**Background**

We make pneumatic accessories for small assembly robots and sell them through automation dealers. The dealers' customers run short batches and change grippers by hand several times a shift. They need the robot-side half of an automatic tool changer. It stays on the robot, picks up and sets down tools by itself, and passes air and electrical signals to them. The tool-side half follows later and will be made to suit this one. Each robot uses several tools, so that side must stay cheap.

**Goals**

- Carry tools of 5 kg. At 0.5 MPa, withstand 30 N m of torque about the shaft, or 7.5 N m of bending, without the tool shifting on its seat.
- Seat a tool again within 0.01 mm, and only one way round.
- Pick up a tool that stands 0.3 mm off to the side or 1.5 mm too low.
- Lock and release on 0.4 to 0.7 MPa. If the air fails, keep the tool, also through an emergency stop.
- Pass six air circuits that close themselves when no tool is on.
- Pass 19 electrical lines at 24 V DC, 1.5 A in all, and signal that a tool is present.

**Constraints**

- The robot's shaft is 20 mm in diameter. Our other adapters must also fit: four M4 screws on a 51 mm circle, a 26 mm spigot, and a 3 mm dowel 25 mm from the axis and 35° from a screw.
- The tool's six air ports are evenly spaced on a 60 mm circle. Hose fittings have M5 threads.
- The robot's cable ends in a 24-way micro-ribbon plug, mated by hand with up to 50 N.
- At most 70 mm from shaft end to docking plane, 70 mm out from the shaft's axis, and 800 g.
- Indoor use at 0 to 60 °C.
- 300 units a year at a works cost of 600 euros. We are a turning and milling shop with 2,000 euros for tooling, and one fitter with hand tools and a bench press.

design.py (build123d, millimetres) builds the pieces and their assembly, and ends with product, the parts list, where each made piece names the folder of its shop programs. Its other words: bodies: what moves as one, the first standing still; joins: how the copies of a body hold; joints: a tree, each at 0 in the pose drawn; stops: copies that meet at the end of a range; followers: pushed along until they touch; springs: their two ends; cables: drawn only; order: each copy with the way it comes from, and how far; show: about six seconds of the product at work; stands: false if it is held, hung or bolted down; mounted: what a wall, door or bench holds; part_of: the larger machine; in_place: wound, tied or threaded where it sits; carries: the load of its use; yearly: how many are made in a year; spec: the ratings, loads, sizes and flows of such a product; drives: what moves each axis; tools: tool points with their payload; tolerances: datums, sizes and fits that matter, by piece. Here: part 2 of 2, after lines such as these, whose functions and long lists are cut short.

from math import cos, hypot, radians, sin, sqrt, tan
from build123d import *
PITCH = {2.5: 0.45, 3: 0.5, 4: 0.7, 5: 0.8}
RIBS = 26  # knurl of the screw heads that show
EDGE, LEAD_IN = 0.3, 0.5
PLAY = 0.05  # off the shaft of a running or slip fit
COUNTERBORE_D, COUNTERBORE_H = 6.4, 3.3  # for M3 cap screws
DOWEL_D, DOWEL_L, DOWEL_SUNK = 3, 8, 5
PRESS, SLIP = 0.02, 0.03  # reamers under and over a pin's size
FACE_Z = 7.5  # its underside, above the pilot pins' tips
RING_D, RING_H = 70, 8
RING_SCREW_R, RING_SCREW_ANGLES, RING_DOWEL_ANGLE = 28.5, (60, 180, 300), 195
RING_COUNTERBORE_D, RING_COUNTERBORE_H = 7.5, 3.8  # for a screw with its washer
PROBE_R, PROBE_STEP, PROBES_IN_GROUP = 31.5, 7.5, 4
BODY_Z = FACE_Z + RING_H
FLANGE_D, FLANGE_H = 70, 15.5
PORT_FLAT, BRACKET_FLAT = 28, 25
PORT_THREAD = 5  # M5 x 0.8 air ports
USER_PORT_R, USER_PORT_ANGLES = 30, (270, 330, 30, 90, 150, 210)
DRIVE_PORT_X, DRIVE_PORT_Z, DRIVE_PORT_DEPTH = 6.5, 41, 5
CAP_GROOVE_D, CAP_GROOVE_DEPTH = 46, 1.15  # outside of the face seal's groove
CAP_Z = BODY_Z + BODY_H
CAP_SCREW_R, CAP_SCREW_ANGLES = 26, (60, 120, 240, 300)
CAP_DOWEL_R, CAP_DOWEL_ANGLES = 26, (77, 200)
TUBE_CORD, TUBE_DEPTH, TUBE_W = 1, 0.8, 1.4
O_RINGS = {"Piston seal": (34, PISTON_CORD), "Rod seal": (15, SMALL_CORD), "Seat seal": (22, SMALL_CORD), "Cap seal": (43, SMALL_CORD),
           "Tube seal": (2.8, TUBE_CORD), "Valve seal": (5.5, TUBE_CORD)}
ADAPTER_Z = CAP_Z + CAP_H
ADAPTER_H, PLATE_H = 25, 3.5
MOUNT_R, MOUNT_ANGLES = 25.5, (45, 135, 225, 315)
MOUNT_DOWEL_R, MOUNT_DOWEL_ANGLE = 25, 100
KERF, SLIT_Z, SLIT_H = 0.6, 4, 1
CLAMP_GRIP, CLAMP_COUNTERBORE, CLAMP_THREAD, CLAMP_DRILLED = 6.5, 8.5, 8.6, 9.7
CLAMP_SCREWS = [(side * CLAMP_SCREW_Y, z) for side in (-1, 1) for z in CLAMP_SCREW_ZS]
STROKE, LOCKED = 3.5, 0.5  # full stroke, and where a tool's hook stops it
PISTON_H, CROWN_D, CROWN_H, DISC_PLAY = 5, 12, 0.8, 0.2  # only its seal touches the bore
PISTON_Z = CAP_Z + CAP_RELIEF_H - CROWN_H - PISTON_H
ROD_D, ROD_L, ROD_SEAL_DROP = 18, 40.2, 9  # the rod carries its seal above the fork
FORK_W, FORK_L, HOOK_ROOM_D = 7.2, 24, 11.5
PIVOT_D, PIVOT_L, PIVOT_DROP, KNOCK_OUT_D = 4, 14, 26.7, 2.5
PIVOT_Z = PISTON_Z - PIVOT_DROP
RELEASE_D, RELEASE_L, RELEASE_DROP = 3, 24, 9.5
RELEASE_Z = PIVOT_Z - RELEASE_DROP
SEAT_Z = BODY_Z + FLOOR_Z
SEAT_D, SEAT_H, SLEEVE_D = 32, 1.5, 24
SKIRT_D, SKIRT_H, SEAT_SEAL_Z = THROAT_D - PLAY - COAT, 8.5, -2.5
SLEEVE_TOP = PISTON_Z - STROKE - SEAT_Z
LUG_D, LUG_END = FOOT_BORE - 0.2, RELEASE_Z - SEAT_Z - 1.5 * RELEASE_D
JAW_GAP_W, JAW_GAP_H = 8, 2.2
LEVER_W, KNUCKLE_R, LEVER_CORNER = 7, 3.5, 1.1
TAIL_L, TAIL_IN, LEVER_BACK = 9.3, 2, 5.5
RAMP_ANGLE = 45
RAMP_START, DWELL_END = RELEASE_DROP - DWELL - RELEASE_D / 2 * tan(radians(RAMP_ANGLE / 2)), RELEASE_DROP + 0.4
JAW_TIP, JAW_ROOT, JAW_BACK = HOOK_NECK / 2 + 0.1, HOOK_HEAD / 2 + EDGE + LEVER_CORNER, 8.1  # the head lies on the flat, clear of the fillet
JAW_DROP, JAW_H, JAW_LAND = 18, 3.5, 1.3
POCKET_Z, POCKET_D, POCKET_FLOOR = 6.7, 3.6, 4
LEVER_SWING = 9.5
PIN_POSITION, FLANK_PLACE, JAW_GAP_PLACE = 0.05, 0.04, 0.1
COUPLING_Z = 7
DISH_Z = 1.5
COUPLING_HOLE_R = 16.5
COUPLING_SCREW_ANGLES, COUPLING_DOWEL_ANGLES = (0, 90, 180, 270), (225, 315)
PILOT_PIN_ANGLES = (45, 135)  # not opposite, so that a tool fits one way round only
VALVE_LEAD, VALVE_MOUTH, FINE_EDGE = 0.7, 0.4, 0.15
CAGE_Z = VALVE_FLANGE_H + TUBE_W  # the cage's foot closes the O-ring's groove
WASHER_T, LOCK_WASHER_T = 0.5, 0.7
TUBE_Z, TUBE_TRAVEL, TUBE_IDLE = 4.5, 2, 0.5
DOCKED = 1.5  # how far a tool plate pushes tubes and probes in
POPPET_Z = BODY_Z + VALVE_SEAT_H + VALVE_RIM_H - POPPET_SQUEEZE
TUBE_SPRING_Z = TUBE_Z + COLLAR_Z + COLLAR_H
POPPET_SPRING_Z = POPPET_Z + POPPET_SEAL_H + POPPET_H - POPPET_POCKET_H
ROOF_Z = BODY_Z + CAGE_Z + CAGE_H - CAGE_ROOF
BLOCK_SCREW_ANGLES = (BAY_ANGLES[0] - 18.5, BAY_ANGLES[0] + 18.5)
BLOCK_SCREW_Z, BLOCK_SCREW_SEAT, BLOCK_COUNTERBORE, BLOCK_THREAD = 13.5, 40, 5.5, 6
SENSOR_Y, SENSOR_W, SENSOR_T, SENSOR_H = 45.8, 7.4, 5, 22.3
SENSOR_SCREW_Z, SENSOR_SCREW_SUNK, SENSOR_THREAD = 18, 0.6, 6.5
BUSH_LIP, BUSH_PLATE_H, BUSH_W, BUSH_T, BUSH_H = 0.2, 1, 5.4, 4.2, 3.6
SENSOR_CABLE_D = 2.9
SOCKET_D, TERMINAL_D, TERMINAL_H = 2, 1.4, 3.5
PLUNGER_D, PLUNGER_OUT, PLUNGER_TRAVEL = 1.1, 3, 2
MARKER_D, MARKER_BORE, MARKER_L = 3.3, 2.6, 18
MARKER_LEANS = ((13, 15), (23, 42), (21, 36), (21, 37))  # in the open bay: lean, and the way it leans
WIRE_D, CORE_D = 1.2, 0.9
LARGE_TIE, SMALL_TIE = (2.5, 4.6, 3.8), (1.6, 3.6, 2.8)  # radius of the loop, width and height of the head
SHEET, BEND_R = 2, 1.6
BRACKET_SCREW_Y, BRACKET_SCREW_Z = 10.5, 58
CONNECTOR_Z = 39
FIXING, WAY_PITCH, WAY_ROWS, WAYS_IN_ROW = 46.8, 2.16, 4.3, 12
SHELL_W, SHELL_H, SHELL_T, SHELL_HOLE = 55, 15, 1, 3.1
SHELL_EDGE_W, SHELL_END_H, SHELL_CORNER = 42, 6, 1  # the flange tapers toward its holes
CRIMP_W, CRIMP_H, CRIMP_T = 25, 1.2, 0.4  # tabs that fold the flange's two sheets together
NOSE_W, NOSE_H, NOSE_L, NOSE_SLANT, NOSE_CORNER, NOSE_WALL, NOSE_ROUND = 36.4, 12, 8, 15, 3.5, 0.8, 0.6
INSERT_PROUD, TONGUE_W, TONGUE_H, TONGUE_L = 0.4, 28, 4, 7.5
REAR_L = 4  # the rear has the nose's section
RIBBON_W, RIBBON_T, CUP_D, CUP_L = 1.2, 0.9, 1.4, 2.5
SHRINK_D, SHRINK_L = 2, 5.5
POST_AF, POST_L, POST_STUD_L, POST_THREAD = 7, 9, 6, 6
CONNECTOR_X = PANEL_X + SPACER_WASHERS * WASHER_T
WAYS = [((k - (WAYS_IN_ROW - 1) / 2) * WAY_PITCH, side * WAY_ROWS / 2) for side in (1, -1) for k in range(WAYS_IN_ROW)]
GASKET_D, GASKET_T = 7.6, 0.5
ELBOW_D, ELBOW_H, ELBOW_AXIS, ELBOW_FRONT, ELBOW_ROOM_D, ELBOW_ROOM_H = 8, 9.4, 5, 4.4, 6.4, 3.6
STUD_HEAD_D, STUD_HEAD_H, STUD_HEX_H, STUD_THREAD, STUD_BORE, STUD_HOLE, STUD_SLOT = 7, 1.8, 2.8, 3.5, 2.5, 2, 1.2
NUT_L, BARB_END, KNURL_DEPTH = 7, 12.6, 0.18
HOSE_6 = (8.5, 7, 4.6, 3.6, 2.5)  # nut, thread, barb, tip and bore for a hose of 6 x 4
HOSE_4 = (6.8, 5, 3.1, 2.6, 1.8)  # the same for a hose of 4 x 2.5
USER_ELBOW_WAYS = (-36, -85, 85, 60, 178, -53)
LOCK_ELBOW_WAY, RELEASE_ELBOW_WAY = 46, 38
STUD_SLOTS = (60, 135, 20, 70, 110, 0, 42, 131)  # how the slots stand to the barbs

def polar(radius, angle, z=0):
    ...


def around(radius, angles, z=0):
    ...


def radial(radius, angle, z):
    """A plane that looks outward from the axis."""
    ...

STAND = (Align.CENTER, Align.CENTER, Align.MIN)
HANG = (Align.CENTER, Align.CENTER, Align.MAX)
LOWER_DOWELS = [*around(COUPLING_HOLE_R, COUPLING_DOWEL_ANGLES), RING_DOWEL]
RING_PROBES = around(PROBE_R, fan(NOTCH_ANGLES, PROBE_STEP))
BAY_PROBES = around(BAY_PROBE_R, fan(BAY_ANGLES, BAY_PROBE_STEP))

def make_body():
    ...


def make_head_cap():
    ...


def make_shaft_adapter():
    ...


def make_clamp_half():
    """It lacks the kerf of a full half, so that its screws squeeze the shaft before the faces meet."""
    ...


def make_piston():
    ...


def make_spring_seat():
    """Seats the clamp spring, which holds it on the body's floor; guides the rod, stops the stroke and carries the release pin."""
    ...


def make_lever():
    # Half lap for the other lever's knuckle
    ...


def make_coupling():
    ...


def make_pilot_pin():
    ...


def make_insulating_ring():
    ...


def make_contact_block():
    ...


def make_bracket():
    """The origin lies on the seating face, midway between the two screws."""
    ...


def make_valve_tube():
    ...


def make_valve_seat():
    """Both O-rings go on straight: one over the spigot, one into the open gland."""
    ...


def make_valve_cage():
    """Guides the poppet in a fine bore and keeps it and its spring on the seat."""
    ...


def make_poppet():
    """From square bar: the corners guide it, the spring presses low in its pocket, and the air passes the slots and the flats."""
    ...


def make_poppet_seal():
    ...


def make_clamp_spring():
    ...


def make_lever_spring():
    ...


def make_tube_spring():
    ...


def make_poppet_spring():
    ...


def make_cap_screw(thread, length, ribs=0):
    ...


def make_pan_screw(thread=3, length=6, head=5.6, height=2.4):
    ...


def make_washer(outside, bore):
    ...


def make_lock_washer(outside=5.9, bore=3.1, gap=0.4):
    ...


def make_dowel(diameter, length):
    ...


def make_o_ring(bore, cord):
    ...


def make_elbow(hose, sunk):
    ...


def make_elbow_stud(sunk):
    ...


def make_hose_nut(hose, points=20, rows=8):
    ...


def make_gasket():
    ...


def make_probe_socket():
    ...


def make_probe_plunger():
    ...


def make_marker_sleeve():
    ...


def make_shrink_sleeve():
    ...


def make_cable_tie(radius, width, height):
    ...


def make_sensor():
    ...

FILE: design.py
def make_sensor_bush():
    with BuildPart() as bush:
        with BuildSketch():
            RectangleRounded(SENSOR_W + 2 * BUSH_LIP, SENSOR_T + 2 * BUSH_LIP, EDGE)
        extrude(amount=BUSH_PLATE_H)
        with BuildSketch():
            RectangleRounded(BUSH_W, BUSH_T, BUSH_T / 4)
        extrude(amount=BUSH_H)
        Hole(SENSOR_CABLE_D / 2)
    return bush.part


def d_shape(inset):
    """The section of the connector's nose."""
    with BuildSketch(mode=Mode.PRIVATE) as shape:
        widest = NOSE_W + 2 * NOSE_CORNER * (1 / tan(radians(45 - NOSE_SLANT / 2)) - 1)
        Trapezoid(widest, NOSE_H, 90 - NOSE_SLANT, rotation=180)
        fillet(shape.vertices(), NOSE_CORNER)
        if inset:
            offset(amount=-inset)
    return shape.sketch


def make_connector_shell():
    quarter = [(SHELL_W / 2, SHELL_END_H / 2), (SHELL_EDGE_W / 2, SHELL_H / 2)]
    half = [*quarter, *((-x, y) for x, y in reversed(quarter))]
    with BuildPart() as shell:
        with BuildSketch() as flange:
            Polygon(*half, *((-x, -y) for x, y in half), align=None)
            fillet(flange.vertices(), SHELL_CORNER)
            with GridLocations(FIXING, 0, 2, 1):
                Circle(SHELL_HOLE / 2, mode=Mode.SUBTRACT)
        extrude(amount=SHELL_T)
        with Locations((0, 0, SHELL_T / 2)):
            with GridLocations(0, SHELL_H + 2 * CRIMP_T - CRIMP_H, 1, 2):
                Box(CRIMP_W, CRIMP_H, SHELL_T + 2 * CRIMP_T)
        extrude(Pos(Z=-REAR_L) * d_shape(0), amount=REAR_L + SHELL_T + NOSE_L, dir=(0, 0, 1))
        fillet(shell.edges().group_by(Axis.Z)[-1], NOSE_ROUND)
        extrude(Pos(Z=-REAR_L) * d_shape(NOSE_WALL), amount=REAR_L + SHELL_T + NOSE_L, dir=(0, 0, 1), mode=Mode.SUBTRACT)
        extrude(d_shape(NOSE_WALL / 2), amount=SHELL_T, dir=(0, 0, 1), mode=Mode.SUBTRACT)
    return shell.part


INSERT_BACK, INSERT_L = -REAR_L - INSERT_PROUD, REAR_L + SHELL_T + NOSE_L + 2 * INSERT_PROUD


def make_connector_insert():
    with BuildPart() as insert:
        extrude(d_shape(NOSE_WALL), amount=INSERT_L, dir=(0, 0, 1))
        # Its collar is caught between the flange's two sheets
        extrude(Pos(Z=-INSERT_BACK) * d_shape(NOSE_WALL / 2), amount=SHELL_T, dir=(0, 0, 1))
        # The slot for the plug's tongue, with a channel for each ribbon in its walls
        with Locations((0, 0, INSERT_L)):
            Box(TONGUE_W, TONGUE_H, TONGUE_L, align=HANG, mode=Mode.SUBTRACT)
        with Locations(WAYS):
            Box(RIBBON_W, RIBBON_T, INSERT_L, align=STAND, mode=Mode.SUBTRACT)
    return insert.part


def make_connector_contact():
    with BuildPart() as contact:
        Cylinder(CUP_D / 2, CUP_L, align=STAND)
        with Locations((0, 0, CUP_L)):
            Box(RIBBON_W, RIBBON_T, INSERT_L - FINE_EDGE, align=STAND)
        fillet(contact.edges().filter_by(Axis.X).group_by(Axis.Z)[-1], EDGE)
    return contact.part


def make_post():
    with BuildPart() as post:
        with BuildSketch():
            RegularPolygon(POST_AF / 2, 6, major_radius=False)
        extrude(amount=POST_L)
        with Locations((0, 0, -POST_STUD_L)):
            Cylinder(3 / 2, POST_STUD_L, align=STAND)
        with Locations((0, 0, POST_L)):
            Hole(3 / 2, POST_THREAD)
    return post.part


# ---- Places

USER_ELBOWS = [Pos(at) * Rot(Z=way) for at, way in zip(around(USER_PORT_R, USER_PORT_ANGLES, BODY_Z + FLANGE_H), USER_ELBOW_WAYS)]
RELEASE_ELBOW = Plane.XZ.offset(PORT_FLAT) * Pos(DRIVE_PORT_X, BODY_Z + DRIVE_PORT_Z) * Rot(Z=RELEASE_ELBOW_WAY)
LOCK_ELBOW = Plane.XZ.offset(PORT_FLAT) * Pos(-DRIVE_PORT_X, BODY_Z + DRIVE_PORT_Z) * Rot(Z=LOCK_ELBOW_WAY)
ELBOWS = [*USER_ELBOWS, RELEASE_ELBOW]
ON_BARB = Plane.YZ.offset(ELBOW_FRONT) * Pos(0, ELBOW_AXIS)
CLAMP_HALF = Pos(KERF, 0, ADAPTER_Z)
VALVES = [Pos(at) for at in around(USER_PORT_R, USER_PORT_ANGLES)]
PROBES = [Pos(at) * Pos(Z=FACE_Z) for at in RING_PROBES + BAY_PROBES]
RING_SCREWS = [Pos(at) * Rot(X=180) for at in around(RING_SCREW_R, RING_SCREW_ANGLES, FACE_Z + RING_COUNTERBORE_H)]
BLOCK_SCREWS = [radial(BLOCK_SCREW_SEAT, angle, FACE_Z + BLOCK_SCREW_Z).location for angle in BLOCK_SCREW_ANGLES]
BRACKET_SCREWS = [Plane.YZ.offset(BRACKET_FLAT + SHEET) * Pos(side * BRACKET_SCREW_Y, BRACKET_SCREW_Z) for side in (-1, 1)]
RECEPTACLE = Plane.YZ.offset(CONNECTOR_X) * Pos(0, CONNECTOR_Z)
FIXINGS = [RECEPTACLE * Pos(side * FIXING / 2, 0) for side in (-1, 1)]
POST_Z = SHELL_T + WASHER_T
CUPS = [RECEPTACLE * Pos(x, y, INSERT_BACK - CUP_L) for x, y in WAYS]


def sleeve_place(probe):
    """Over the probe's terminal; those of the open bay lean toward the body."""
    leans = dict(enumerate(MARKER_LEANS, len(PROBES) - len(MARKER_LEANS)))
    lean, way = leans.get(probe, (0, 0))
    lift = MARKER_D / 2 * sin(radians(lean))
    middle = (lift + TERMINAL_H) / 2
    return PROBES[probe] * Pos(Z=RING_H + middle) * Rot(Z=way) * Rot(Y=lean) * Pos(Z=(lift - middle) / cos(radians(lean)))


# ---- Harness: corners of each wire's way as radius, angle, height

LANE, HUG_R = 1.3, 21.5
FRONT_BUNDLE = [(25.5, angle, z) for angle, z in ((-69, 44.8), (-81, 44.8), (-110, 43), (-140, 42.5), (-170, 43), (-200, 44), (-230, 44.5), (-255, 44.5))] + [(23.6, -280, 44)]
LEFT_BUNDLE = [(31.2, -122, 45.2), (30, -128, 45.6), (30.2, -139, 45.8), (31, -147, 45.8), (31.8, -156, 45.9), (32.5, -172, 46.5), (25.5, -200, 48.3), (25, -230, 48.5), (25, -255, 48.5), (23.6, -280, 48)]
TIES = [(FRONT_BUNDLE, 0, -55), (LEFT_BUNDLE, 1, 115), (LEFT_BUNDLE, 3, 35)]  # bundle, leg, where the head points


def round_the_back(start, rise, z):
    """Out of the third notch, up the waist and round it under the head."""
    return [(PROBE_R, start, 23), (27, rise, 27), (27, rise, 32), (HUG_R, rise, 35), *((HUG_R, angle, z) for angle in (rise, *range(-136, -355, -18)))]


# Probe, colour, own corners, bundle, lane outward and upward, connector way
WIRES = [
    (12, "#5b1f7a", [(41, -68.7, 36.5), (35.2, -61, 37), (31.5, -56.5, 39), (29, -58, 42.8)], FRONT_BUNDLE, (1, -1), 11),
    (14, "#eee8dc", [(41, -57.1, 37.5), (34, -52.6, 37.4), (29.5, -46, 38.9), (26, -53, 42)], FRONT_BUNDLE, (0, -1), 10),
    (15, "#16161a", [(41, -51.3, 37), (34, -48.4, 42.3), (29.5, -46.5, 44.6), (26.2, -57, 46)], FRONT_BUNDLE, (0, 1), 5),
    (0, "#d2281e", [(31.5, -11.2, 36), (23, -14, 35), (23, -34, 32), (28, -46, 31.8), (29.5, -56, 37.5), (27, -61.5, 44.8)], FRONT_BUNDLE, (1, 1), 6),
    (1, "#8a5230", [(31.5, -3.8, 36), (23.6, -5, 34.6), (24.5, -24, 34), (24.8, -38, 33.4), (34, -49, 32), (33, -54, 35.5), (27.5, -50, 41), (25.8, -59, 44.2)], FRONT_BUNDLE, (0, 0), 7),
    (2, "#eee8dc", [(31.5, 3.8, 36), (22.8, 4, 35), (22.8, -20, 36), (22.5, -42, 42), (23.5, -54, 46.4), (33, -45, 48.2), (34.2, -57, 42), (28.5, -63, 45)], FRONT_BUNDLE, (1, 0), 8),
    (3, "#16161a", [(31.5, 11.2, 36), (21.8, 12, 34.6), (21.8, -12, 33.5), (21.8, -34, 38), (23.5, -52, 44.5)], FRONT_BUNDLE, (-1, 1), 4),
    (11, "#eee8dc", [(31.5, -108.8, 23), (27, -108, 29), (26, -105, 33.5), (23, -90, 32.5), (26, -73, 31.8), (27.5, -58, 31.8), (25, -44, 35), (23.5, -53, 41.5)], FRONT_BUNDLE, (-1, -1.1), 9),
    (16, "#f07a2e", [(37.3, -124.5, 36.5), (34.2, -115.8, 40.4)], LEFT_BUNDLE, (0.5, -0.5), 3),
    (17, "#e6c31e", [(33.5, -119, 34.5), (33.5, -110, 39.5)], LEFT_BUNDLE, (0.5, 0.5), 1),
    (18, "#2c9a4a", [(34.5, -112, 35), (32.6, -109, 41)], LEFT_BUNDLE, (-0.5, 0.5), 0),
    (19, "#1440b4", [(35, -104.9, 35.5), (31.4, -108, 40.5)], LEFT_BUNDLE, (-0.5, -0.5), 2),
    (4, "#e89ab0", [(31.5, 108.8, 37.5), (24.2, 104, 37.5), (25.1, 84, 38.3)], [], None, 22),
    (5, "#8cc4e8", [(31.5, 116.2, 38.5), (24, 113, 38.8), (23.8, 84, 39.4)], [], None, 21),
    (6, "#8c8c8c", [(31.5, 123.8, 37.5), (23.2, 120, 37.5), (22.5, 100, 37.2), (22.5, 80, 38)], [], None, 20),
    (7, "#2c9a4a", [(31.5, 131.2, 38.5), (22.4, 128, 38.8), (22, 104, 38.8), (22.3, 80, 39.8)], [], None, 19),
    # Three wires behind the open bay hug the waist
    (8, "#16161a", [*round_the_back(-131.2, -122, 48.2), (21.2, -4, 46), (21.6, -3, 38), (27.5, -2.3, 37)], [], None, 17),
    (9, "#8a5230", [*round_the_back(-123.8, -118, 49.5), (21.3, -11, 47.5), (21.3, -10, 38), (27.5, -6.8, 37)], [], None, 16),
    (10, "#8c8c8c", [*round_the_back(-116.2, -114, 50.8), (HUG_R, -8, 50.8), (HUG_R, -22, 50), (HUG_R, -30, 46), (21.6, -28, 38), (27.5, -20.7, 37)], [], None, 13),
]
SLEEVED = [wire[0] for wire in WIRES if wire[0] not in range(2 * PROBES_IN_GROUP, len(RING_PROBES))]  # an elbow hangs over the third notch
SENSOR_TOP = Vector(0, -SENSOR_Y - SENSOR_T / 2, FACE_Z + SENSOR_H)
SENSOR_CABLE = [SENSOR_TOP, *(polar(*at) for at in ((SENSOR_Y + SENSOR_T / 2, -90, 40), (39, -91, 46.5), (25, -100.5, 49.6), (24.2, -54, 49.8), (26.5, -40, 47.8), (26, -27, 45)))]
SENSOR_CORES = [("#8a5230", 15), ("#1440b4", 14)]


def cable(diameter, colour, corners):
    """A cable that rounds these corners: it runs along each leg at the leg's middle."""
    legs = list(zip(corners, corners[1:]))
    spots = [corners[0], *((a + b) / 2 for a, b in legs[1:-1]), corners[-1]]
    return {"d": diameter, "finish": f"{colour} plastic", "through": [["frame", tuple(at), tuple((b - a).normalized())] for at, (a, b) in zip(spots, legs)]}


def to_cup(way, start):
    """On round the waist, sinking evenly, and straight into the connector's solder cup."""
    cup, radius = CUPS[way].position, hypot(start.X, start.Y)
    entry = [cup - Vector(1, 0, 0), cup]
    if abs(start.Y - cup.Y) < WIRE_D:
        return entry
    corner = Vector(sqrt(radius**2 - cup.Y**2), cup.Y, cup.Z)
    lead = [at for at in around(radius, range(60, -30, -20), cup.Z) if at.Y > cup.Y + 6 * WIRE_D]
    slope = (start.Z - cup.Z) / (start.Y - cup.Y)
    return [*(at + Vector(0, 0, slope * (at.Y - cup.Y)) for at in lead), corner, *entry]


def wire_corners(probe, own, bundle, lane, way):
    rise = (TERMINAL_H, MARKER_L - 3) if probe in SLEEVED else (TERMINAL_H,)
    tied = [(radius + lane[0] * LANE, angle, z + lane[1] * LANE) for radius, angle, z in bundle]
    corners = [(sleeve_place(probe) * Pos(Z=z)).position for z in rise] + [polar(*at) for at in own + tied]
    return corners + to_cup(way, corners[-1])


def tie_place(bundle, leg, head):
    a, b = polar(*bundle[leg]), polar(*bundle[leg + 1])
    return Plane((a + b) / 2, x_dir=Vector(0, 0, 1).cross(b - a), z_dir=b - a) * Rot(Z=head)


if __name__ == "__main__":
    lever, pilot_pin, post = make_lever(), make_pilot_pin(), make_post()
    tube, valve_seat, poppet, poppet_seal = make_valve_tube(), make_valve_seat(), make_poppet(), make_poppet_seal()
    cage, tube_spring, poppet_spring = make_valve_cage(), make_tube_spring(), make_poppet_spring()
    tube_seal, valve_seal = make_o_ring(*O_RINGS["Tube seal"]), make_o_ring(*O_RINGS["Valve seal"])
    elbow, stud, nut, gasket = make_elbow(HOSE_6, True), make_elbow_stud(True), make_hose_nut(HOSE_6), make_gasket()
    socket, plunger, contact = make_probe_socket(), make_probe_plunger(), make_connector_contact()
    marker, shrink, small_tie = make_marker_sleeve(), make_shrink_sleeve(), make_cable_tie(*SMALL_TIE)
    mount_screw, clamp_screw, inner_screw = make_cap_screw(4, 10, RIBS), make_cap_screw(4, 14, RIBS), make_cap_screw(3, 10)
    bracket_screw, small_screw, pan_screw = make_cap_screw(3, 8, RIBS), make_cap_screw(2.5, 10, RIBS), make_pan_screw()
    washer, small_washer, lock_washer, dowel = make_washer(7, 3.2), make_washer(5, 2.7), make_lock_washer(), make_dowel(DOWEL_D, DOWEL_L)
    assembly = Compound(children=[
        Pos(Z=BODY_Z) * make_body(),  # Body-1
        Pos(Z=CAP_Z) * make_head_cap(),  # Head cap-1
        Pos(Z=ADAPTER_Z) * make_shaft_adapter(),  # Shaft adapter-1
        CLAMP_HALF * make_clamp_half(),  # Clamp half-1
        *[Pos(at) * mount_screw for at in around(MOUNT_R, MOUNT_ANGLES, ADAPTER_Z + PLATE_H)],  # Adapter screw
        *[Plane.ZY.offset(CLAMP_GRIP) * Pos(ADAPTER_Z + z, y) * clamp_screw for y, z in CLAMP_SCREWS],  # Clamp screw
        *[Pos(at) * inner_screw for at in around(CAP_SCREW_R, CAP_SCREW_ANGLES, ADAPTER_Z - COUNTERBORE_H)],  # Cap screw
        *[Pos(at) * dowel for at in around(CAP_DOWEL_R, CAP_DOWEL_ANGLES, CAP_Z - DOWEL_SUNK)],  # Dowel
        *[Pos(at) * Pos(Z=BODY_Z + DOWEL_SUNK - DOWEL_L) * dowel for at in LOWER_DOWELS],  # Dowel
        Pos(polar(MOUNT_DOWEL_R, MOUNT_DOWEL_ANGLE, ADAPTER_Z - DOWEL_SUNK)) * dowel,  # Dowel-6
        Pos(Z=PISTON_Z) * make_piston(),  # Piston-1
        Pos(Z=SEAT_Z) * make_spring_seat(),  # Spring seat-1
        Pos(Z=SEAT_Z + SEAT_H) * make_clamp_spring(),  # Clamp spring-1
        Pos(Z=PISTON_Z + PISTON_H / 2) * make_o_ring(*O_RINGS["Piston seal"]),  # Piston seal-1
        Pos(Z=PISTON_Z - ROD_SEAL_DROP) * make_o_ring(*O_RINGS["Rod seal"]),  # Rod seal-1
        Pos(Z=SEAT_Z + SEAT_SEAL_Z) * make_o_ring(*O_RINGS["Seat seal"]),  # Seat seal-1
        Pos(Z=CAP_Z - CAP_GROOVE_DEPTH / 2) * make_o_ring(*O_RINGS["Cap seal"]),  # Cap seal-1
        *[Rot(Z=turn) * Pos(Z=PIVOT_Z) * Rot(X=90) * lever for turn in (0, 180)],  # Lever
        Pos(-POCKET_FLOOR, 0, PIVOT_Z + POCKET_Z) * Rot(Y=90) * make_lever_spring(),  # Lever spring-1
        Pos(0, PIVOT_L / 2, PIVOT_Z) * Rot(X=90) * make_dowel(PIVOT_D, PIVOT_L),  # Pivot pin-1
        Pos(0, RELEASE_L / 2, RELEASE_Z) * Rot(X=90) * make_dowel(RELEASE_D, RELEASE_L),  # Release pin-1
        Pos(Z=COUPLING_Z) * make_coupling(),  # Coupling-1
        *[Pos(at) * pilot_pin for at in around(COUPLING_HOLE_R, PILOT_PIN_ANGLES)],  # Pilot pin
        *[Pos(at) * Rot(X=180) * inner_screw for at in around(COUPLING_HOLE_R, COUPLING_SCREW_ANGLES, COUPLING_Z + DISH_Z + COUNTERBORE_H)],  # Coupling screw
        Pos(Z=FACE_Z) * make_insulating_ring(),  # Insulating ring-1
        *[at * washer for at in RING_SCREWS],  # Ring washer
        *[at * Pos(Z=WASHER_T) * inner_screw for at in RING_SCREWS],  # Ring screw
        *[at * Pos(Z=TUBE_Z) * tube for at in VALVES],  # Valve tube
        *[at * Pos(Z=TUBE_SPRING_Z) * tube_spring for at in VALVES],  # Tube spring
        *[at * Pos(Z=BODY_Z) * valve_seat for at in VALVES],  # Valve seat
        *[at * Pos(Z=BODY_Z + CAGE_Z) * cage for at in VALVES],  # Valve cage
        *[at * Pos(Z=BODY_Z + CAGE_Z - TUBE_W / 2) * valve_seal for at in VALVES],  # Valve seal
        *[at * Pos(Z=BODY_Z + TUBE_W / 2) * tube_seal for at in VALVES],  # Tube seal
        *[at * Pos(Z=BODY_Z - WASHER_T) * washer for at in VALVES],  # Gland washer
        *[at * Pos(Z=POPPET_Z) * poppet for at in VALVES],  # Poppet
        *[at * Pos(Z=POPPET_Z) * poppet_seal for at in VALVES],  # Poppet seal
        *[at * Pos(Z=POPPET_SPRING_Z) * poppet_spring for at in VALVES],  # Poppet spring
        *[at * elbow for at in ELBOWS],  # Elbow
        *[at * Rot(Z=slot) * stud for at, slot in zip(ELBOWS, STUD_SLOTS)],  # Elbow stud
        *[at * ON_BARB * nut for at in ELBOWS],  # Hose nut
        *[at * gasket for at in ELBOWS],  # Elbow gasket
        LOCK_ELBOW * make_elbow(HOSE_4, False),  # Small elbow-1
        LOCK_ELBOW * Rot(Z=STUD_SLOTS[-1]) * make_elbow_stud(False),  # Small elbow stud-1
        LOCK_ELBOW * ON_BARB * make_hose_nut(HOSE_4, 17),  # Small hose nut-1
        *[LOCK_ELBOW * Pos(Z=z) * gasket for z in (0, ELBOW_H - GASKET_T)],  # Small elbow gasket
        Pos(Z=FACE_Z) * make_contact_block(),  # Contact block-1
        *[at * small_washer for at in BLOCK_SCREWS],  # Block washer
        *[at * Pos(Z=WASHER_T) * small_screw for at in BLOCK_SCREWS],  # Block screw
        *[at * socket for at in PROBES],  # Probe socket
        *[at * plunger for at in PROBES],  # Probe plunger
        *[sleeve_place(probe) * marker for probe in SLEEVED],  # Marker sleeve
        Pos(0, -SENSOR_Y, FACE_Z) * make_sensor(),  # Proximity switch-1
        Pos(SENSOR_TOP) * make_sensor_bush(),  # Switch cable bush-1
        radial(SENSOR_Y + SENSOR_T - SENSOR_SCREW_SUNK, -90, FACE_Z + SENSOR_SCREW_Z).location * small_screw,  # Switch screw-1
        Pos(BRACKET_FLAT, 0, BRACKET_SCREW_Z) * make_bracket(),  # Bracket-1
        *[at * washer for at in BRACKET_SCREWS],  # Washer
        *[at * Pos(Z=WASHER_T) * lock_washer for at in BRACKET_SCREWS],  # Lock washer
        *[at * Pos(Z=WASHER_T + LOCK_WASHER_T) * bracket_screw for at in BRACKET_SCREWS],  # Bracket screw
        RECEPTACLE * make_connector_shell(),  # Connector shell-1
        RECEPTACLE * Pos(Z=INSERT_BACK) * make_connector_insert(),  # Connector insert-1
        *[at * contact for at in CUPS],  # Connector contact
        *[at * Pos(Z=CUP_L - SHRINK_L) * shrink for at in CUPS],  # Shrink sleeve
        *[at * Pos(Z=z) * washer for z in (-2 * WASHER_T, -WASHER_T, SHELL_T, POST_Z + POST_L) for at in FIXINGS],  # Washer
        *[at * Pos(Z=POST_Z) * post for at in FIXINGS],  # Post
        *[at * Pos(Z=POST_Z + POST_L + WASHER_T) * lock_washer for at in FIXINGS],  # Lock washer
        *[at * Pos(Z=POST_Z + POST_L + WASHER_T + LOCK_WASHER_T) * pan_screw for at in FIXINGS],  # Post screw
        tie_place(*TIES[0]) * make_cable_tie(*LARGE_TIE),  # Cable tie-1
        *[tie_place(*tie) * small_tie for tie in TIES[1:]],  # Small cable tie
    ])


def copies(name, last, first=1):
    return [f"{name}-{k}" for k in range(first, last + 1)]


def put(names, way=None, travel=30):
    step = {"put": [names] if isinstance(names, str) else names}
    return step | {"from": list(way), "travel": travel} if way else step


def unit(name, steps, way, travel=30):
    """Built aside, then put in as one."""
    return [{"group": name, "steps": steps}, put(f"@{name}", way, travel)]


def made(folder, material, finish, **more):
    return {"folder": folder, "material": material, "finish": finish, **more}


def bought(name, material, finish, grams, **more):
    return {"bought": name, "material": material, "finish": finish, "grams": grams, **more}


def thread(male, size, start, end):
    return {"male": male, "d": size, "pitch": PITCH[size], "from": [0, 0, start], "to": [0, 0, end]}


def nut_thread(hose, male):
    at = ON_BARB if male else Location()
    return {"male": male, "d": hose[1], "pitch": 0.5, "from": tuple(at.position), "to": tuple((at * Pos(Z=NUT_L / 2)).position)}


def elbow_steps(names, at):
    body, stud, nut, gasket, *under_head = names
    out, along = at.z_axis.direction, at.x_axis.direction
    return unit(body.lower(), [put(body), put(nut, along, 12), *(put(name, out, 6) for name in under_head), put(stud, out, 16), put(gasket, -out, 6)], out, 6)


def valve_steps(k):
    """One check valve, built and leak-tested aside; the grip of its seal keeps the tube in it."""
    return unit(f"valve {k}", [
        put(f"Valve seat-{k}"),
        put(f"Valve seal-{k}", UP, 6),
        *unit(f"cage {k}", [
            put(f"Valve cage-{k}"),
            put(f"Poppet spring-{k}", DOWN, 10),
            *unit(f"poppet {k}", [put(f"Poppet-{k}"), put(f"Poppet seal-{k}", DOWN, 5)], DOWN, 10),
        ], UP, 10),
        put(f"Tube seal-{k}", DOWN, 5),
        *unit(f"tube {k}", [put(f"Valve tube-{k}"), put(f"Tube spring-{k}", UP, 12), put(f"Gland washer-{k}", UP, 8)], DOWN, 10),
    ], DOWN)


UP, DOWN, RIGHT, LEFT, FRONT = (0, 0, 1), (0, 0, -1), (1, 0, 0), (-1, 0, 0), (0, -1, 0)
SIX, TWENTY = range(1, len(VALVES) + 1), range(1, len(PROBES) + 1)
ALUMINIUM, BRASS, NICKEL = "aluminium 6061-T6", "brass C360", "nickel"
ELBOW_6, ELBOW_4 = "hose elbow fitting M5 for tube 6 x 4, 1 MPa", "hose elbow fitting M5 for tube 4 x 2.5, 1 MPa"
PROBE = "spring contact probe 2 A with solder terminal, gold-plated"
SWITCH = "inductive proximity sensor 24 V DC two-wire, flat case 7.4 x 7.4 x 23"
CONNECTOR = "micro-ribbon connector 57-40240, 24-way panel socket with solder cups, 3 A"
STUD_THREADS = [thread(True, PORT_THREAD, 0, -STUD_THREAD)]

product = {
    "name": "Automatic tool changer, robot side, 5 kg",
    "yearly": 300,

    "pieces": {
        "Body": made("body", ALUMINIUM, "aluminium"),
        "Head cap": made("head_cap", ALUMINIUM, "aluminium"),
        "Shaft adapter": made("shaft_adapter", ALUMINIUM, "aluminium"),
        "Clamp half": made("clamp_half", ALUMINIUM, "aluminium"),
        "Piston": made("piston", ALUMINIUM, "aluminium"),
        "Spring seat": made("spring_seat", BRASS, "brass"),
        "Clamp spring": made("clamp_spring", "spring steel", "zinc steel"),
        "Lever": made("lever", "steel C45", "blackened steel"),
        "Lever spring": made("lever_spring", "spring steel", "steel"),
        "Coupling": made("coupling", "steel C45", "blackened steel"),
        "Pilot pin": made("pilot_pin", "steel C45", "blackened steel"),
        "Insulating ring": made("insulating_ring", "acetal (POM)", "black plastic"),
        "Contact block": made("contact_block", "acetal (POM)", "black plastic"),
        "Bracket": made("bracket", "structural steel S355", NICKEL),  # S355MC, the cold-forming grade that takes this bend radius
        "Valve tube": made("valve_tube", BRASS, "brass"),
        "Valve seat": made("valve_seat", BRASS, "brass"),
        "Valve cage": made("valve_cage", BRASS, "brass"),
        "Poppet": made("poppet", BRASS, "brass"),
        "Poppet seal": made("poppet_seal", "rubber NBR", "black rubber"),  # 50 Shore A
        "Tube spring": made("tube_spring", "stainless steel 304", "stainless steel"),
        "Poppet spring": made("poppet_spring", "stainless steel 304", "stainless steel"),
        "Adapter screw": {"bought": "ISO4762 M4x10", "finish": NICKEL},
        "Clamp screw": {"bought": "ISO4762 M4x14", "finish": NICKEL},
        "Cap screw": {"bought": "ISO4762 M3x10", "finish": NICKEL},
        "Coupling screw": {"bought": "ISO4762 M3x10", "finish": NICKEL},
        "Ring screw": {"bought": "ISO4762 M3x10", "finish": NICKEL},
        "Bracket screw": {"bought": "ISO4762 M3x8", "finish": NICKEL},
        "Block screw": {"bought": "ISO4762 M2.5x10", "finish": "blackened steel"},
        "Switch screw": {"bought": "ISO4762 M2.5x10", "finish": NICKEL},
        "Post screw": {"bought": "ISO7045 M3x6", "finish": "zinc steel"},
        "Washer": {"bought": "ISO7089 M3", "finish": NICKEL},
        "Ring washer": {"bought": "ISO7089 M3", "finish": NICKEL},
        "Gland washer": {"bought": "ISO7089 M3", "material": "stainless steel 304", "finish": "stainless steel"},
        "Block washer": bought("small washer ISO 7092 M2.5", "steel", "blackened steel", 0.05),
        "Lock washer": bought("split lock washer M3", "steel", NICKEL, 0.1),
        "Dowel": {"bought": f"ISO2338 {DOWEL_D}x{DOWEL_L}"},
        "Pivot pin": bought(f"hardened dowel pin ISO 8734 {PIVOT_D} m6 x {PIVOT_L}", "stainless steel 420", "stainless steel", 1.4),
        "Release pin": bought(f"hardened dowel pin ISO 8734 {RELEASE_D} m6 x {RELEASE_L}", "stainless steel 420", "stainless steel", 1.3),
        **{name: {"bought": f"ORING {bore}x{cord}", "material": "rubber NBR"} for name, (bore, cord) in O_RINGS.items()},
        "Elbow": bought(ELBOW_6, "brass", NICKEL, 3.7, threads=[nut_thread(HOSE_6, True)]),
        "Elbow stud": bought(ELBOW_6, "brass", NICKEL, 1.8, threads=STUD_THREADS),
        "Hose nut": bought(ELBOW_6, "brass", NICKEL, 0.9, threads=[nut_thread(HOSE_6, False)]),
        "Elbow gasket": bought(ELBOW_6, "PVC", "grey plastic", 0.02),
        "Small elbow": bought(ELBOW_4, "brass", NICKEL, 3.4, threads=[nut_thread(HOSE_4, True)]),
        "Small elbow stud": bought(ELBOW_4, "brass", NICKEL, 2.5, threads=STUD_THREADS),
        "Small hose nut": bought(ELBOW_4, "brass", NICKEL, 0.7, threads=[nut_thread(HOSE_4, False)]),
        "Small elbow gasket": bought(ELBOW_4, "PVC", "grey plastic", 0.02),
        "Probe socket": bought(PROBE, "brass", "tin", 0.17),
        "Probe plunger": bought(PROBE, "brass", "gold", 0.08),
        "Marker sleeve": bought("wire marker tag, PVC sleeve 3.3 x 18", "PVC", "white plastic", 0.08),
        "Shrink sleeve": bought("heat-shrink sleeve 2.4 / 1.2", "polyolefin", "black plastic", 0.01),
        "Cable tie": bought("cable tie 2.5 x 100, cut off", "PA6", "#efeadf plastic", 0.12),
        "Small cable tie": bought("cable tie 2.5 x 80, cut off", "PA6", "#efeadf plastic", 0.1),
        "Proximity switch": bought(SWITCH, "PBT", "#1c1d24 plastic", 2.5),
        "Switch cable bush": bought(SWITCH, "PBT", "#a08f80 plastic", 0.1),
        "Connector shell": bought(CONNECTOR, "steel", NICKEL, 8),
        "Connector insert": bought(CONNECTOR, "PBT", "#1838b0 plastic", 4.8),
        "Connector contact": bought(CONNECTOR, "brass", "gold", 0.12),
        "Post": bought("hexagon spacer M3 x 9, male and female", "brass", NICKEL, 3.2,
                       threads=[thread(True, 3, 0, -POST_STUD_L), thread(False, 3, POST_L, POST_L - POST_THREAD)]),
    },
    "bodies": {
        "frame": ["Body-1"],
        "piston": ["Piston-1", "Piston seal-1", "Rod seal-1", "Pivot pin-1", "Lever spring-1"],
        **{f"lever {k}": [f"Lever-{k}"] for k in (1, 2)},
        **{f"tube {k}": [f"Valve tube-{k}"] for k in SIX},
        **{f"poppet {k}": [f"Poppet-{k}", f"Poppet seal-{k}"] for k in SIX},
        **{f"plunger {k}": [f"Probe plunger-{k}"] for k in TWENTY},
    },
    "joins": [
        ["Pivot pin-1", "Piston-1", "press"],
        *[[name, "Body-1", "press"] for name in copies("Dowel", 5)],
        *[[f"Valve cage-{k}", f"Valve seat-{k}", "press"] for k in SIX],
        ["Dowel-6", "Head cap-1", "press"],
        *[[name, "Coupling-1", "press"] for name in copies("Pilot pin", 2)],
        *[[f"Poppet seal-{k}", f"Poppet-{k}", "glue"] for k in SIX],
        *[[f"Probe socket-{k}", "Insulating ring-1" if k <= len(RING_PROBES) else "Contact block-1", "press"] for k in TWENTY],
    ],
    "joints": [
        {"name": "release", "type": "slide", "on": "frame", "moves": "piston", "at": [0, 0, PISTON_Z], "axis": DOWN, "range": [0, STROKE]},
        *[{"name": f"jaw {k}", "type": "hinge", "on": "piston", "moves": f"lever {k}", "at": [0, 0, PIVOT_Z], "axis": [0, side, 0], "range": [0, LEVER_SWING]}
          for k, side in ((1, -1), (2, 1))],
        *[{"name": f"valve {k}", "type": "slide", "on": "frame", "moves": f"tube {k}", "at": (at * Pos(Z=BODY_Z)).position, "axis": UP, "range": [0, TUBE_TRAVEL]}
          for k, at in zip(SIX, VALVES)],
        *[{"name": f"lift {k}", "type": "slide", "on": "frame", "moves": f"poppet {k}", "at": (at * Pos(Z=POPPET_SPRING_Z)).position, "axis": UP, "range": [0, TUBE_TRAVEL - TUBE_IDLE]}
          for k, at in zip(SIX, VALVES)],
        # Each probe has its own spring inside, as sold
        *[{"name": f"probe {k}", "type": "slide", "on": "frame", "moves": f"plunger {k}", "at": at.position, "axis": UP, "range": [0, PLUNGER_TRAVEL]}
          for k, at in zip(TWENTY, PROBES)],
    ],
    # The weaker, locking side at 0.5 and 0.7 MPa, less 40 N for the seals. The release side gives 525 and 750 N, of which the clamp spring takes 275.
    "drives": [{"joint": "release", "by": ["Body-1", "Piston-1"], "rated": 400, "peak": 575, "speed": 50}],
    "tools": [{"on": "Coupling-1", "at": [0, 0, COUPLING_Z], "payload_kg": 5}],
    "stops": [
        {"joint": "release", "at": 0, "between": ["Piston-1", "Head cap-1"]},
        {"joint": "release", "at": STROKE, "between": ["Piston-1", "Spring seat-1"]},
        *[{"joint": f"valve {k}", "at": at, "between": [f"Valve tube-{k}", other]} for k in SIX for at, other in ((0, "Insulating ring-1"), (TUBE_TRAVEL, f"Gland washer-{k}"))],
        *[{"joint": f"probe {k}", "at": at, "between": [f"Probe plunger-{k}", f"Probe socket-{k}"]} for k in TWENTY for at in (0, PLUNGER_TRAVEL)],
    ],
    "followers": [
        *[{"joint": f"jaw {k}", "between": [f"Lever-{k}", "Release pin-1"], "toward": -1} for k in (1, 2)],
        *[{"joint": f"lift {k}", "between": [f"Poppet-{k}", f"Valve tube-{k}"], "toward": -1} for k in SIX],
    ],
    "springs": [
        {"copy": "Clamp spring-1", "from": ["frame", [0, 0, SEAT_Z + SEAT_H]], "to": ["piston", [0, 0, PISTON_Z]]},
        {"copy": "Lever spring-1", "from": ["lever 2", [-POCKET_FLOOR, 0, PIVOT_Z + POCKET_Z]], "to": ["lever 1", [POCKET_FLOOR, 0, PIVOT_Z + POCKET_Z]]},
        *[{"copy": f"Tube spring-{k}", "from": [f"tube {k}", (at * Pos(Z=TUBE_SPRING_Z)).position], "to": ["frame", (at * Pos(Z=BODY_Z - WASHER_T)).position]}
          for k, at in zip(SIX, VALVES)],
        *[{"copy": f"Poppet spring-{k}", "from": [f"poppet {k}", (at * Pos(Z=POPPET_SPRING_Z)).position], "to": ["frame", (at * Pos(Z=ROOF_Z)).position]}
          for k, at in zip(SIX, VALVES)],
    ],
    # One rail: 24 V DC, 2 A a contact, from the robot's controller by way of the connector.
    # Probe 16 (black wire) carries its plus and probe 15 (white) its return to the tool.
    # Probes 17 to 20 and 13 (orange, yellow, green, blue, purple) carry the controller's drive outputs 1 to 5 to the tool's valves.
    # Probe 14 is spare and has no wire. Probes 1 to 12 carry the tool's sensor signals to the controller's inputs
    # The proximity switch reaches a 24 V input by the grey cable: brown plus, blue minus.
    # The cylinder runs on air from a valve at the robot; that valve, the fuse and the stop circuit belong to the controller.
    "cables": [
        *[cable(WIRE_D, colour, wire_corners(probe, *way)) for probe, colour, *way in WIRES],
        cable(SENSOR_CABLE_D, "#8a8884", SENSOR_CABLE),
        *[cable(CORE_D, colour, [SENSOR_CABLE[-1], SENSOR_CABLE[-1] * 1.3 - SENSOR_CABLE[-2] * 0.3, *to_cup(way, SENSOR_CABLE[-1])[-3:]]) for colour, way in SENSOR_CORES],
    ],
    # Screws that go into metal without a lock washer get medium thread locker.
    "order": [
        put("Body-1"),
        put(copies("Dowel", 2), UP),
        put(copies("Dowel", 5, 3), DOWN),
        *[step for k in SIX for step in valve_steps(k)],
        *unit("coupling", [put("Coupling-1"), put(copies("Pilot pin", 2), DOWN)], DOWN),
        put(copies("Coupling screw", 4), DOWN),
        *unit("ring", [put("Insulating ring-1"), *[put([f"Probe socket-{k}", f"Probe plunger-{k}"], DOWN) for k in TWENTY[:len(RING_PROBES)]]], DOWN),
        put(copies("Ring washer", 3), DOWN),
        put(copies("Ring screw", 3), DOWN),
        # The lock is closed on the bench, where a press holds the clamp spring until the release pin is in. It then slips into the body as one.
        *unit("lock", [
            put("Spring seat-1"),
            put("Seat seal-1", DOWN),
            put("Clamp spring-1", UP, 40),
            *unit("piston", [
                put("Piston-1"),
                put("Piston seal-1", UP),
                put("Rod seal-1", DOWN, 40),
                *unit("tongs", [put("Lever-1"), put("Lever spring-1", LEFT), put("Lever-2", LEFT)], DOWN, 35),
                put("Pivot pin-1", FRONT),
            ], UP, 55),
            put("Release pin-1", FRONT),
        ], UP, 60),
        put("Cap seal-1", UP),
        *unit("cap", [put("Head cap-1"), put("Dowel-6", UP)], UP),
        put(copies("Cap screw", 4), UP),
        # The studs of the user ports lie under the head, and take an offset screwdriver
        *[step for k, at in enumerate(ELBOWS, 1) for step in elbow_steps([f"{name}-{k}" for name in ("Elbow", "Elbow stud", "Hose nut", "Elbow gasket")], at)],
        *elbow_steps(["Small elbow-1", "Small elbow stud-1", "Small hose nut-1", *copies("Small elbow gasket", 2)], LOCK_ELBOW),
        *unit("block", [put("Contact block-1"), *[put([f"Probe socket-{k}", f"Probe plunger-{k}"], DOWN) for k in TWENTY[len(RING_PROBES):]]], FRONT),
        *[put(f"{name}-{k}", at.z_axis.direction) for k, at in enumerate(BLOCK_SCREWS, 1) for name in ("Block washer", "Block screw")],
        put(["Proximity switch-1", "Switch cable bush-1"], FRONT),
        put("Switch screw-1", FRONT),
        # Marker and shrink sleeves are threaded on their wires before soldering, and the wires hold them and the ties
        *[put(f"Marker sleeve-{k}", sleeve_place(probe).z_axis.direction, 6 if probe < len(RING_PROBES) else MARKER_L) for k, probe in enumerate(SLEEVED, 1)],
        *unit("connector", [
            put("Bracket-1"),
            put(copies("Washer", 4, 3), RIGHT),
            put(copies("Washer", 6, 5), RIGHT),
            put(["Connector shell-1", "Connector insert-1", *copies("Connector contact", len(WAYS))], RIGHT),
            put(copies("Washer", 8, 7), RIGHT),
            put(copies("Post", 2), RIGHT),
            put(copies("Washer", 10, 9), RIGHT),
            put(copies("Lock washer", 4, 3), RIGHT),
            put(copies("Post screw", 2), RIGHT),
            *[put(name, LEFT, SHRINK_L) for name in copies("Shrink sleeve", len(WAYS))],
        ], RIGHT),
        put(copies("Washer", 2), RIGHT, 40),
        put(copies("Lock washer", 2), RIGHT, 40),
        put(copies("Bracket screw", 2), RIGHT, 40),
        {"put": ["Cable tie-1", *copies("Small cable tie", 2)], "in_place": "tied"},
        *unit("adapter", [put("Shaft adapter-1"), put("Clamp half-1", LEFT), put(copies("Clamp screw", 4), LEFT, 40)], UP),
        put(copies("Adapter screw", 4), UP, 35),
    ],
    "show": [
        {"move": {"release": STROKE}, "seconds": 1},
        {"move": {**{f"valve {k}": DOCKED for k in SIX}, **{f"probe {k}": DOCKED for k in TWENTY}}, "seconds": 1},
        {"move": {"release": LOCKED}, "seconds": 1.2},
        {"move": {"release": STROKE}, "seconds": 1.2},
        {"move": {**{f"valve {k}": 0 for k in SIX}, **{f"probe {k}": 0 for k in TWENTY}}, "seconds": 0.8},
        {"move": {"release": 0}, "seconds": 1},
    ],
    "tolerances": {
        "Spring seat": {"datums": [[(ROD_D + SLEEVE_D) / 4, 0, SLEEVE_TOP], [ROD_D / 2, 0, SLEEVE_TOP / 2]], "features": [
            *[{"at": [0, side * (ROD_D + LUG_D) / 4, RELEASE_Z - SEAT_Z], "d": RELEASE_D + SLIP, "size": "H7", "position": PIN_POSITION} for side in (-1, 1)],
            {"at": [(ROD_D + LUG_D) / 4, 0, LUG_END + JAW_GAP_H], "place": JAW_GAP_PLACE}]},
        "Piston": {"datums": [[(ROD_D + SLEEVE_D) / 4, 0, 0], [(ROD_D - PLAY) / 2, 0, -ROD_SEAL_DROP / 2]], "features": [
            {"at": [0, side * (FORK_W + PIVOT_L) / 4, -PIVOT_DROP], "d": PIVOT_D + fit, "size": "H7", "position": PIN_POSITION} for side, fit in ((-1, SLIP), (1, -PRESS))]},
        # Ramp, dwell and the jaw's back
        "Lever": {"datums": [[LEVER_BACK - 1, 0, -LEVER_W / 2], [(PIVOT_D + SLIP) / 2, 0, -LEVER_W / 4]], "features": [
            {"at": [x, y, -LEVER_W / 4], "place": FLANK_PLACE}
            for x, y in ((RELEASE_D / 2 - tan(radians(RAMP_ANGLE)), 1 - RAMP_START), (RELEASE_D / 2, LOCKED - RELEASE_DROP), (JAW_BACK, -JAW_DROP))]},
    },
    "carries": [{"on": ["Lever-1", "Lever-2"], "newtons": 50}],  # a tool of 5 kg
    "stands": False,
    "mounted": ["Shaft adapter-1"],  # clamped on the robot's shaft
    "part_of": "assembly robot",
    "spec": {
        "grams": 700,
        "volts": 24,
        "mates": [["Body-1", "M5"], ["Body-1", "PCD 60"], ["Head cap-1", "M4"]],
        "loads": [
            {"in": "Body-1", "bar": 7},
            # Clamp spring and 0.7 MPa under the piston, shared by the jaws
            *[{"on": f"Lever-{k}", "newtons": 435, "way": DOWN, "at": [side * (JAW_TIP + 1), 0, PIVOT_Z - JAW_DROP]} for k, side in ((1, 1), (2, -1))],
        ],
        # At the lowest supply of 0.4 MPa. The load is the seals' drag, doubled after standing; it comes on top of the springs (275 N) and the ramps (20 N)
        "work": [{"drive": "release", "by": "fluid", "out": "release", "travel": STROKE, "newtons": 80, "rated": 450}],
        "flows": [{"of": "air", "bar": 7, "in": list((ELBOWS[0] * Pos(BARB_END - 1, 0, ELBOW_AXIS)).position), "out": list((VALVES[0] * Pos(Z=FACE_Z)).position),
                   "open": {"valve 1": DOCKED}, "shut": {"valve 1": 0}}],
    },
}
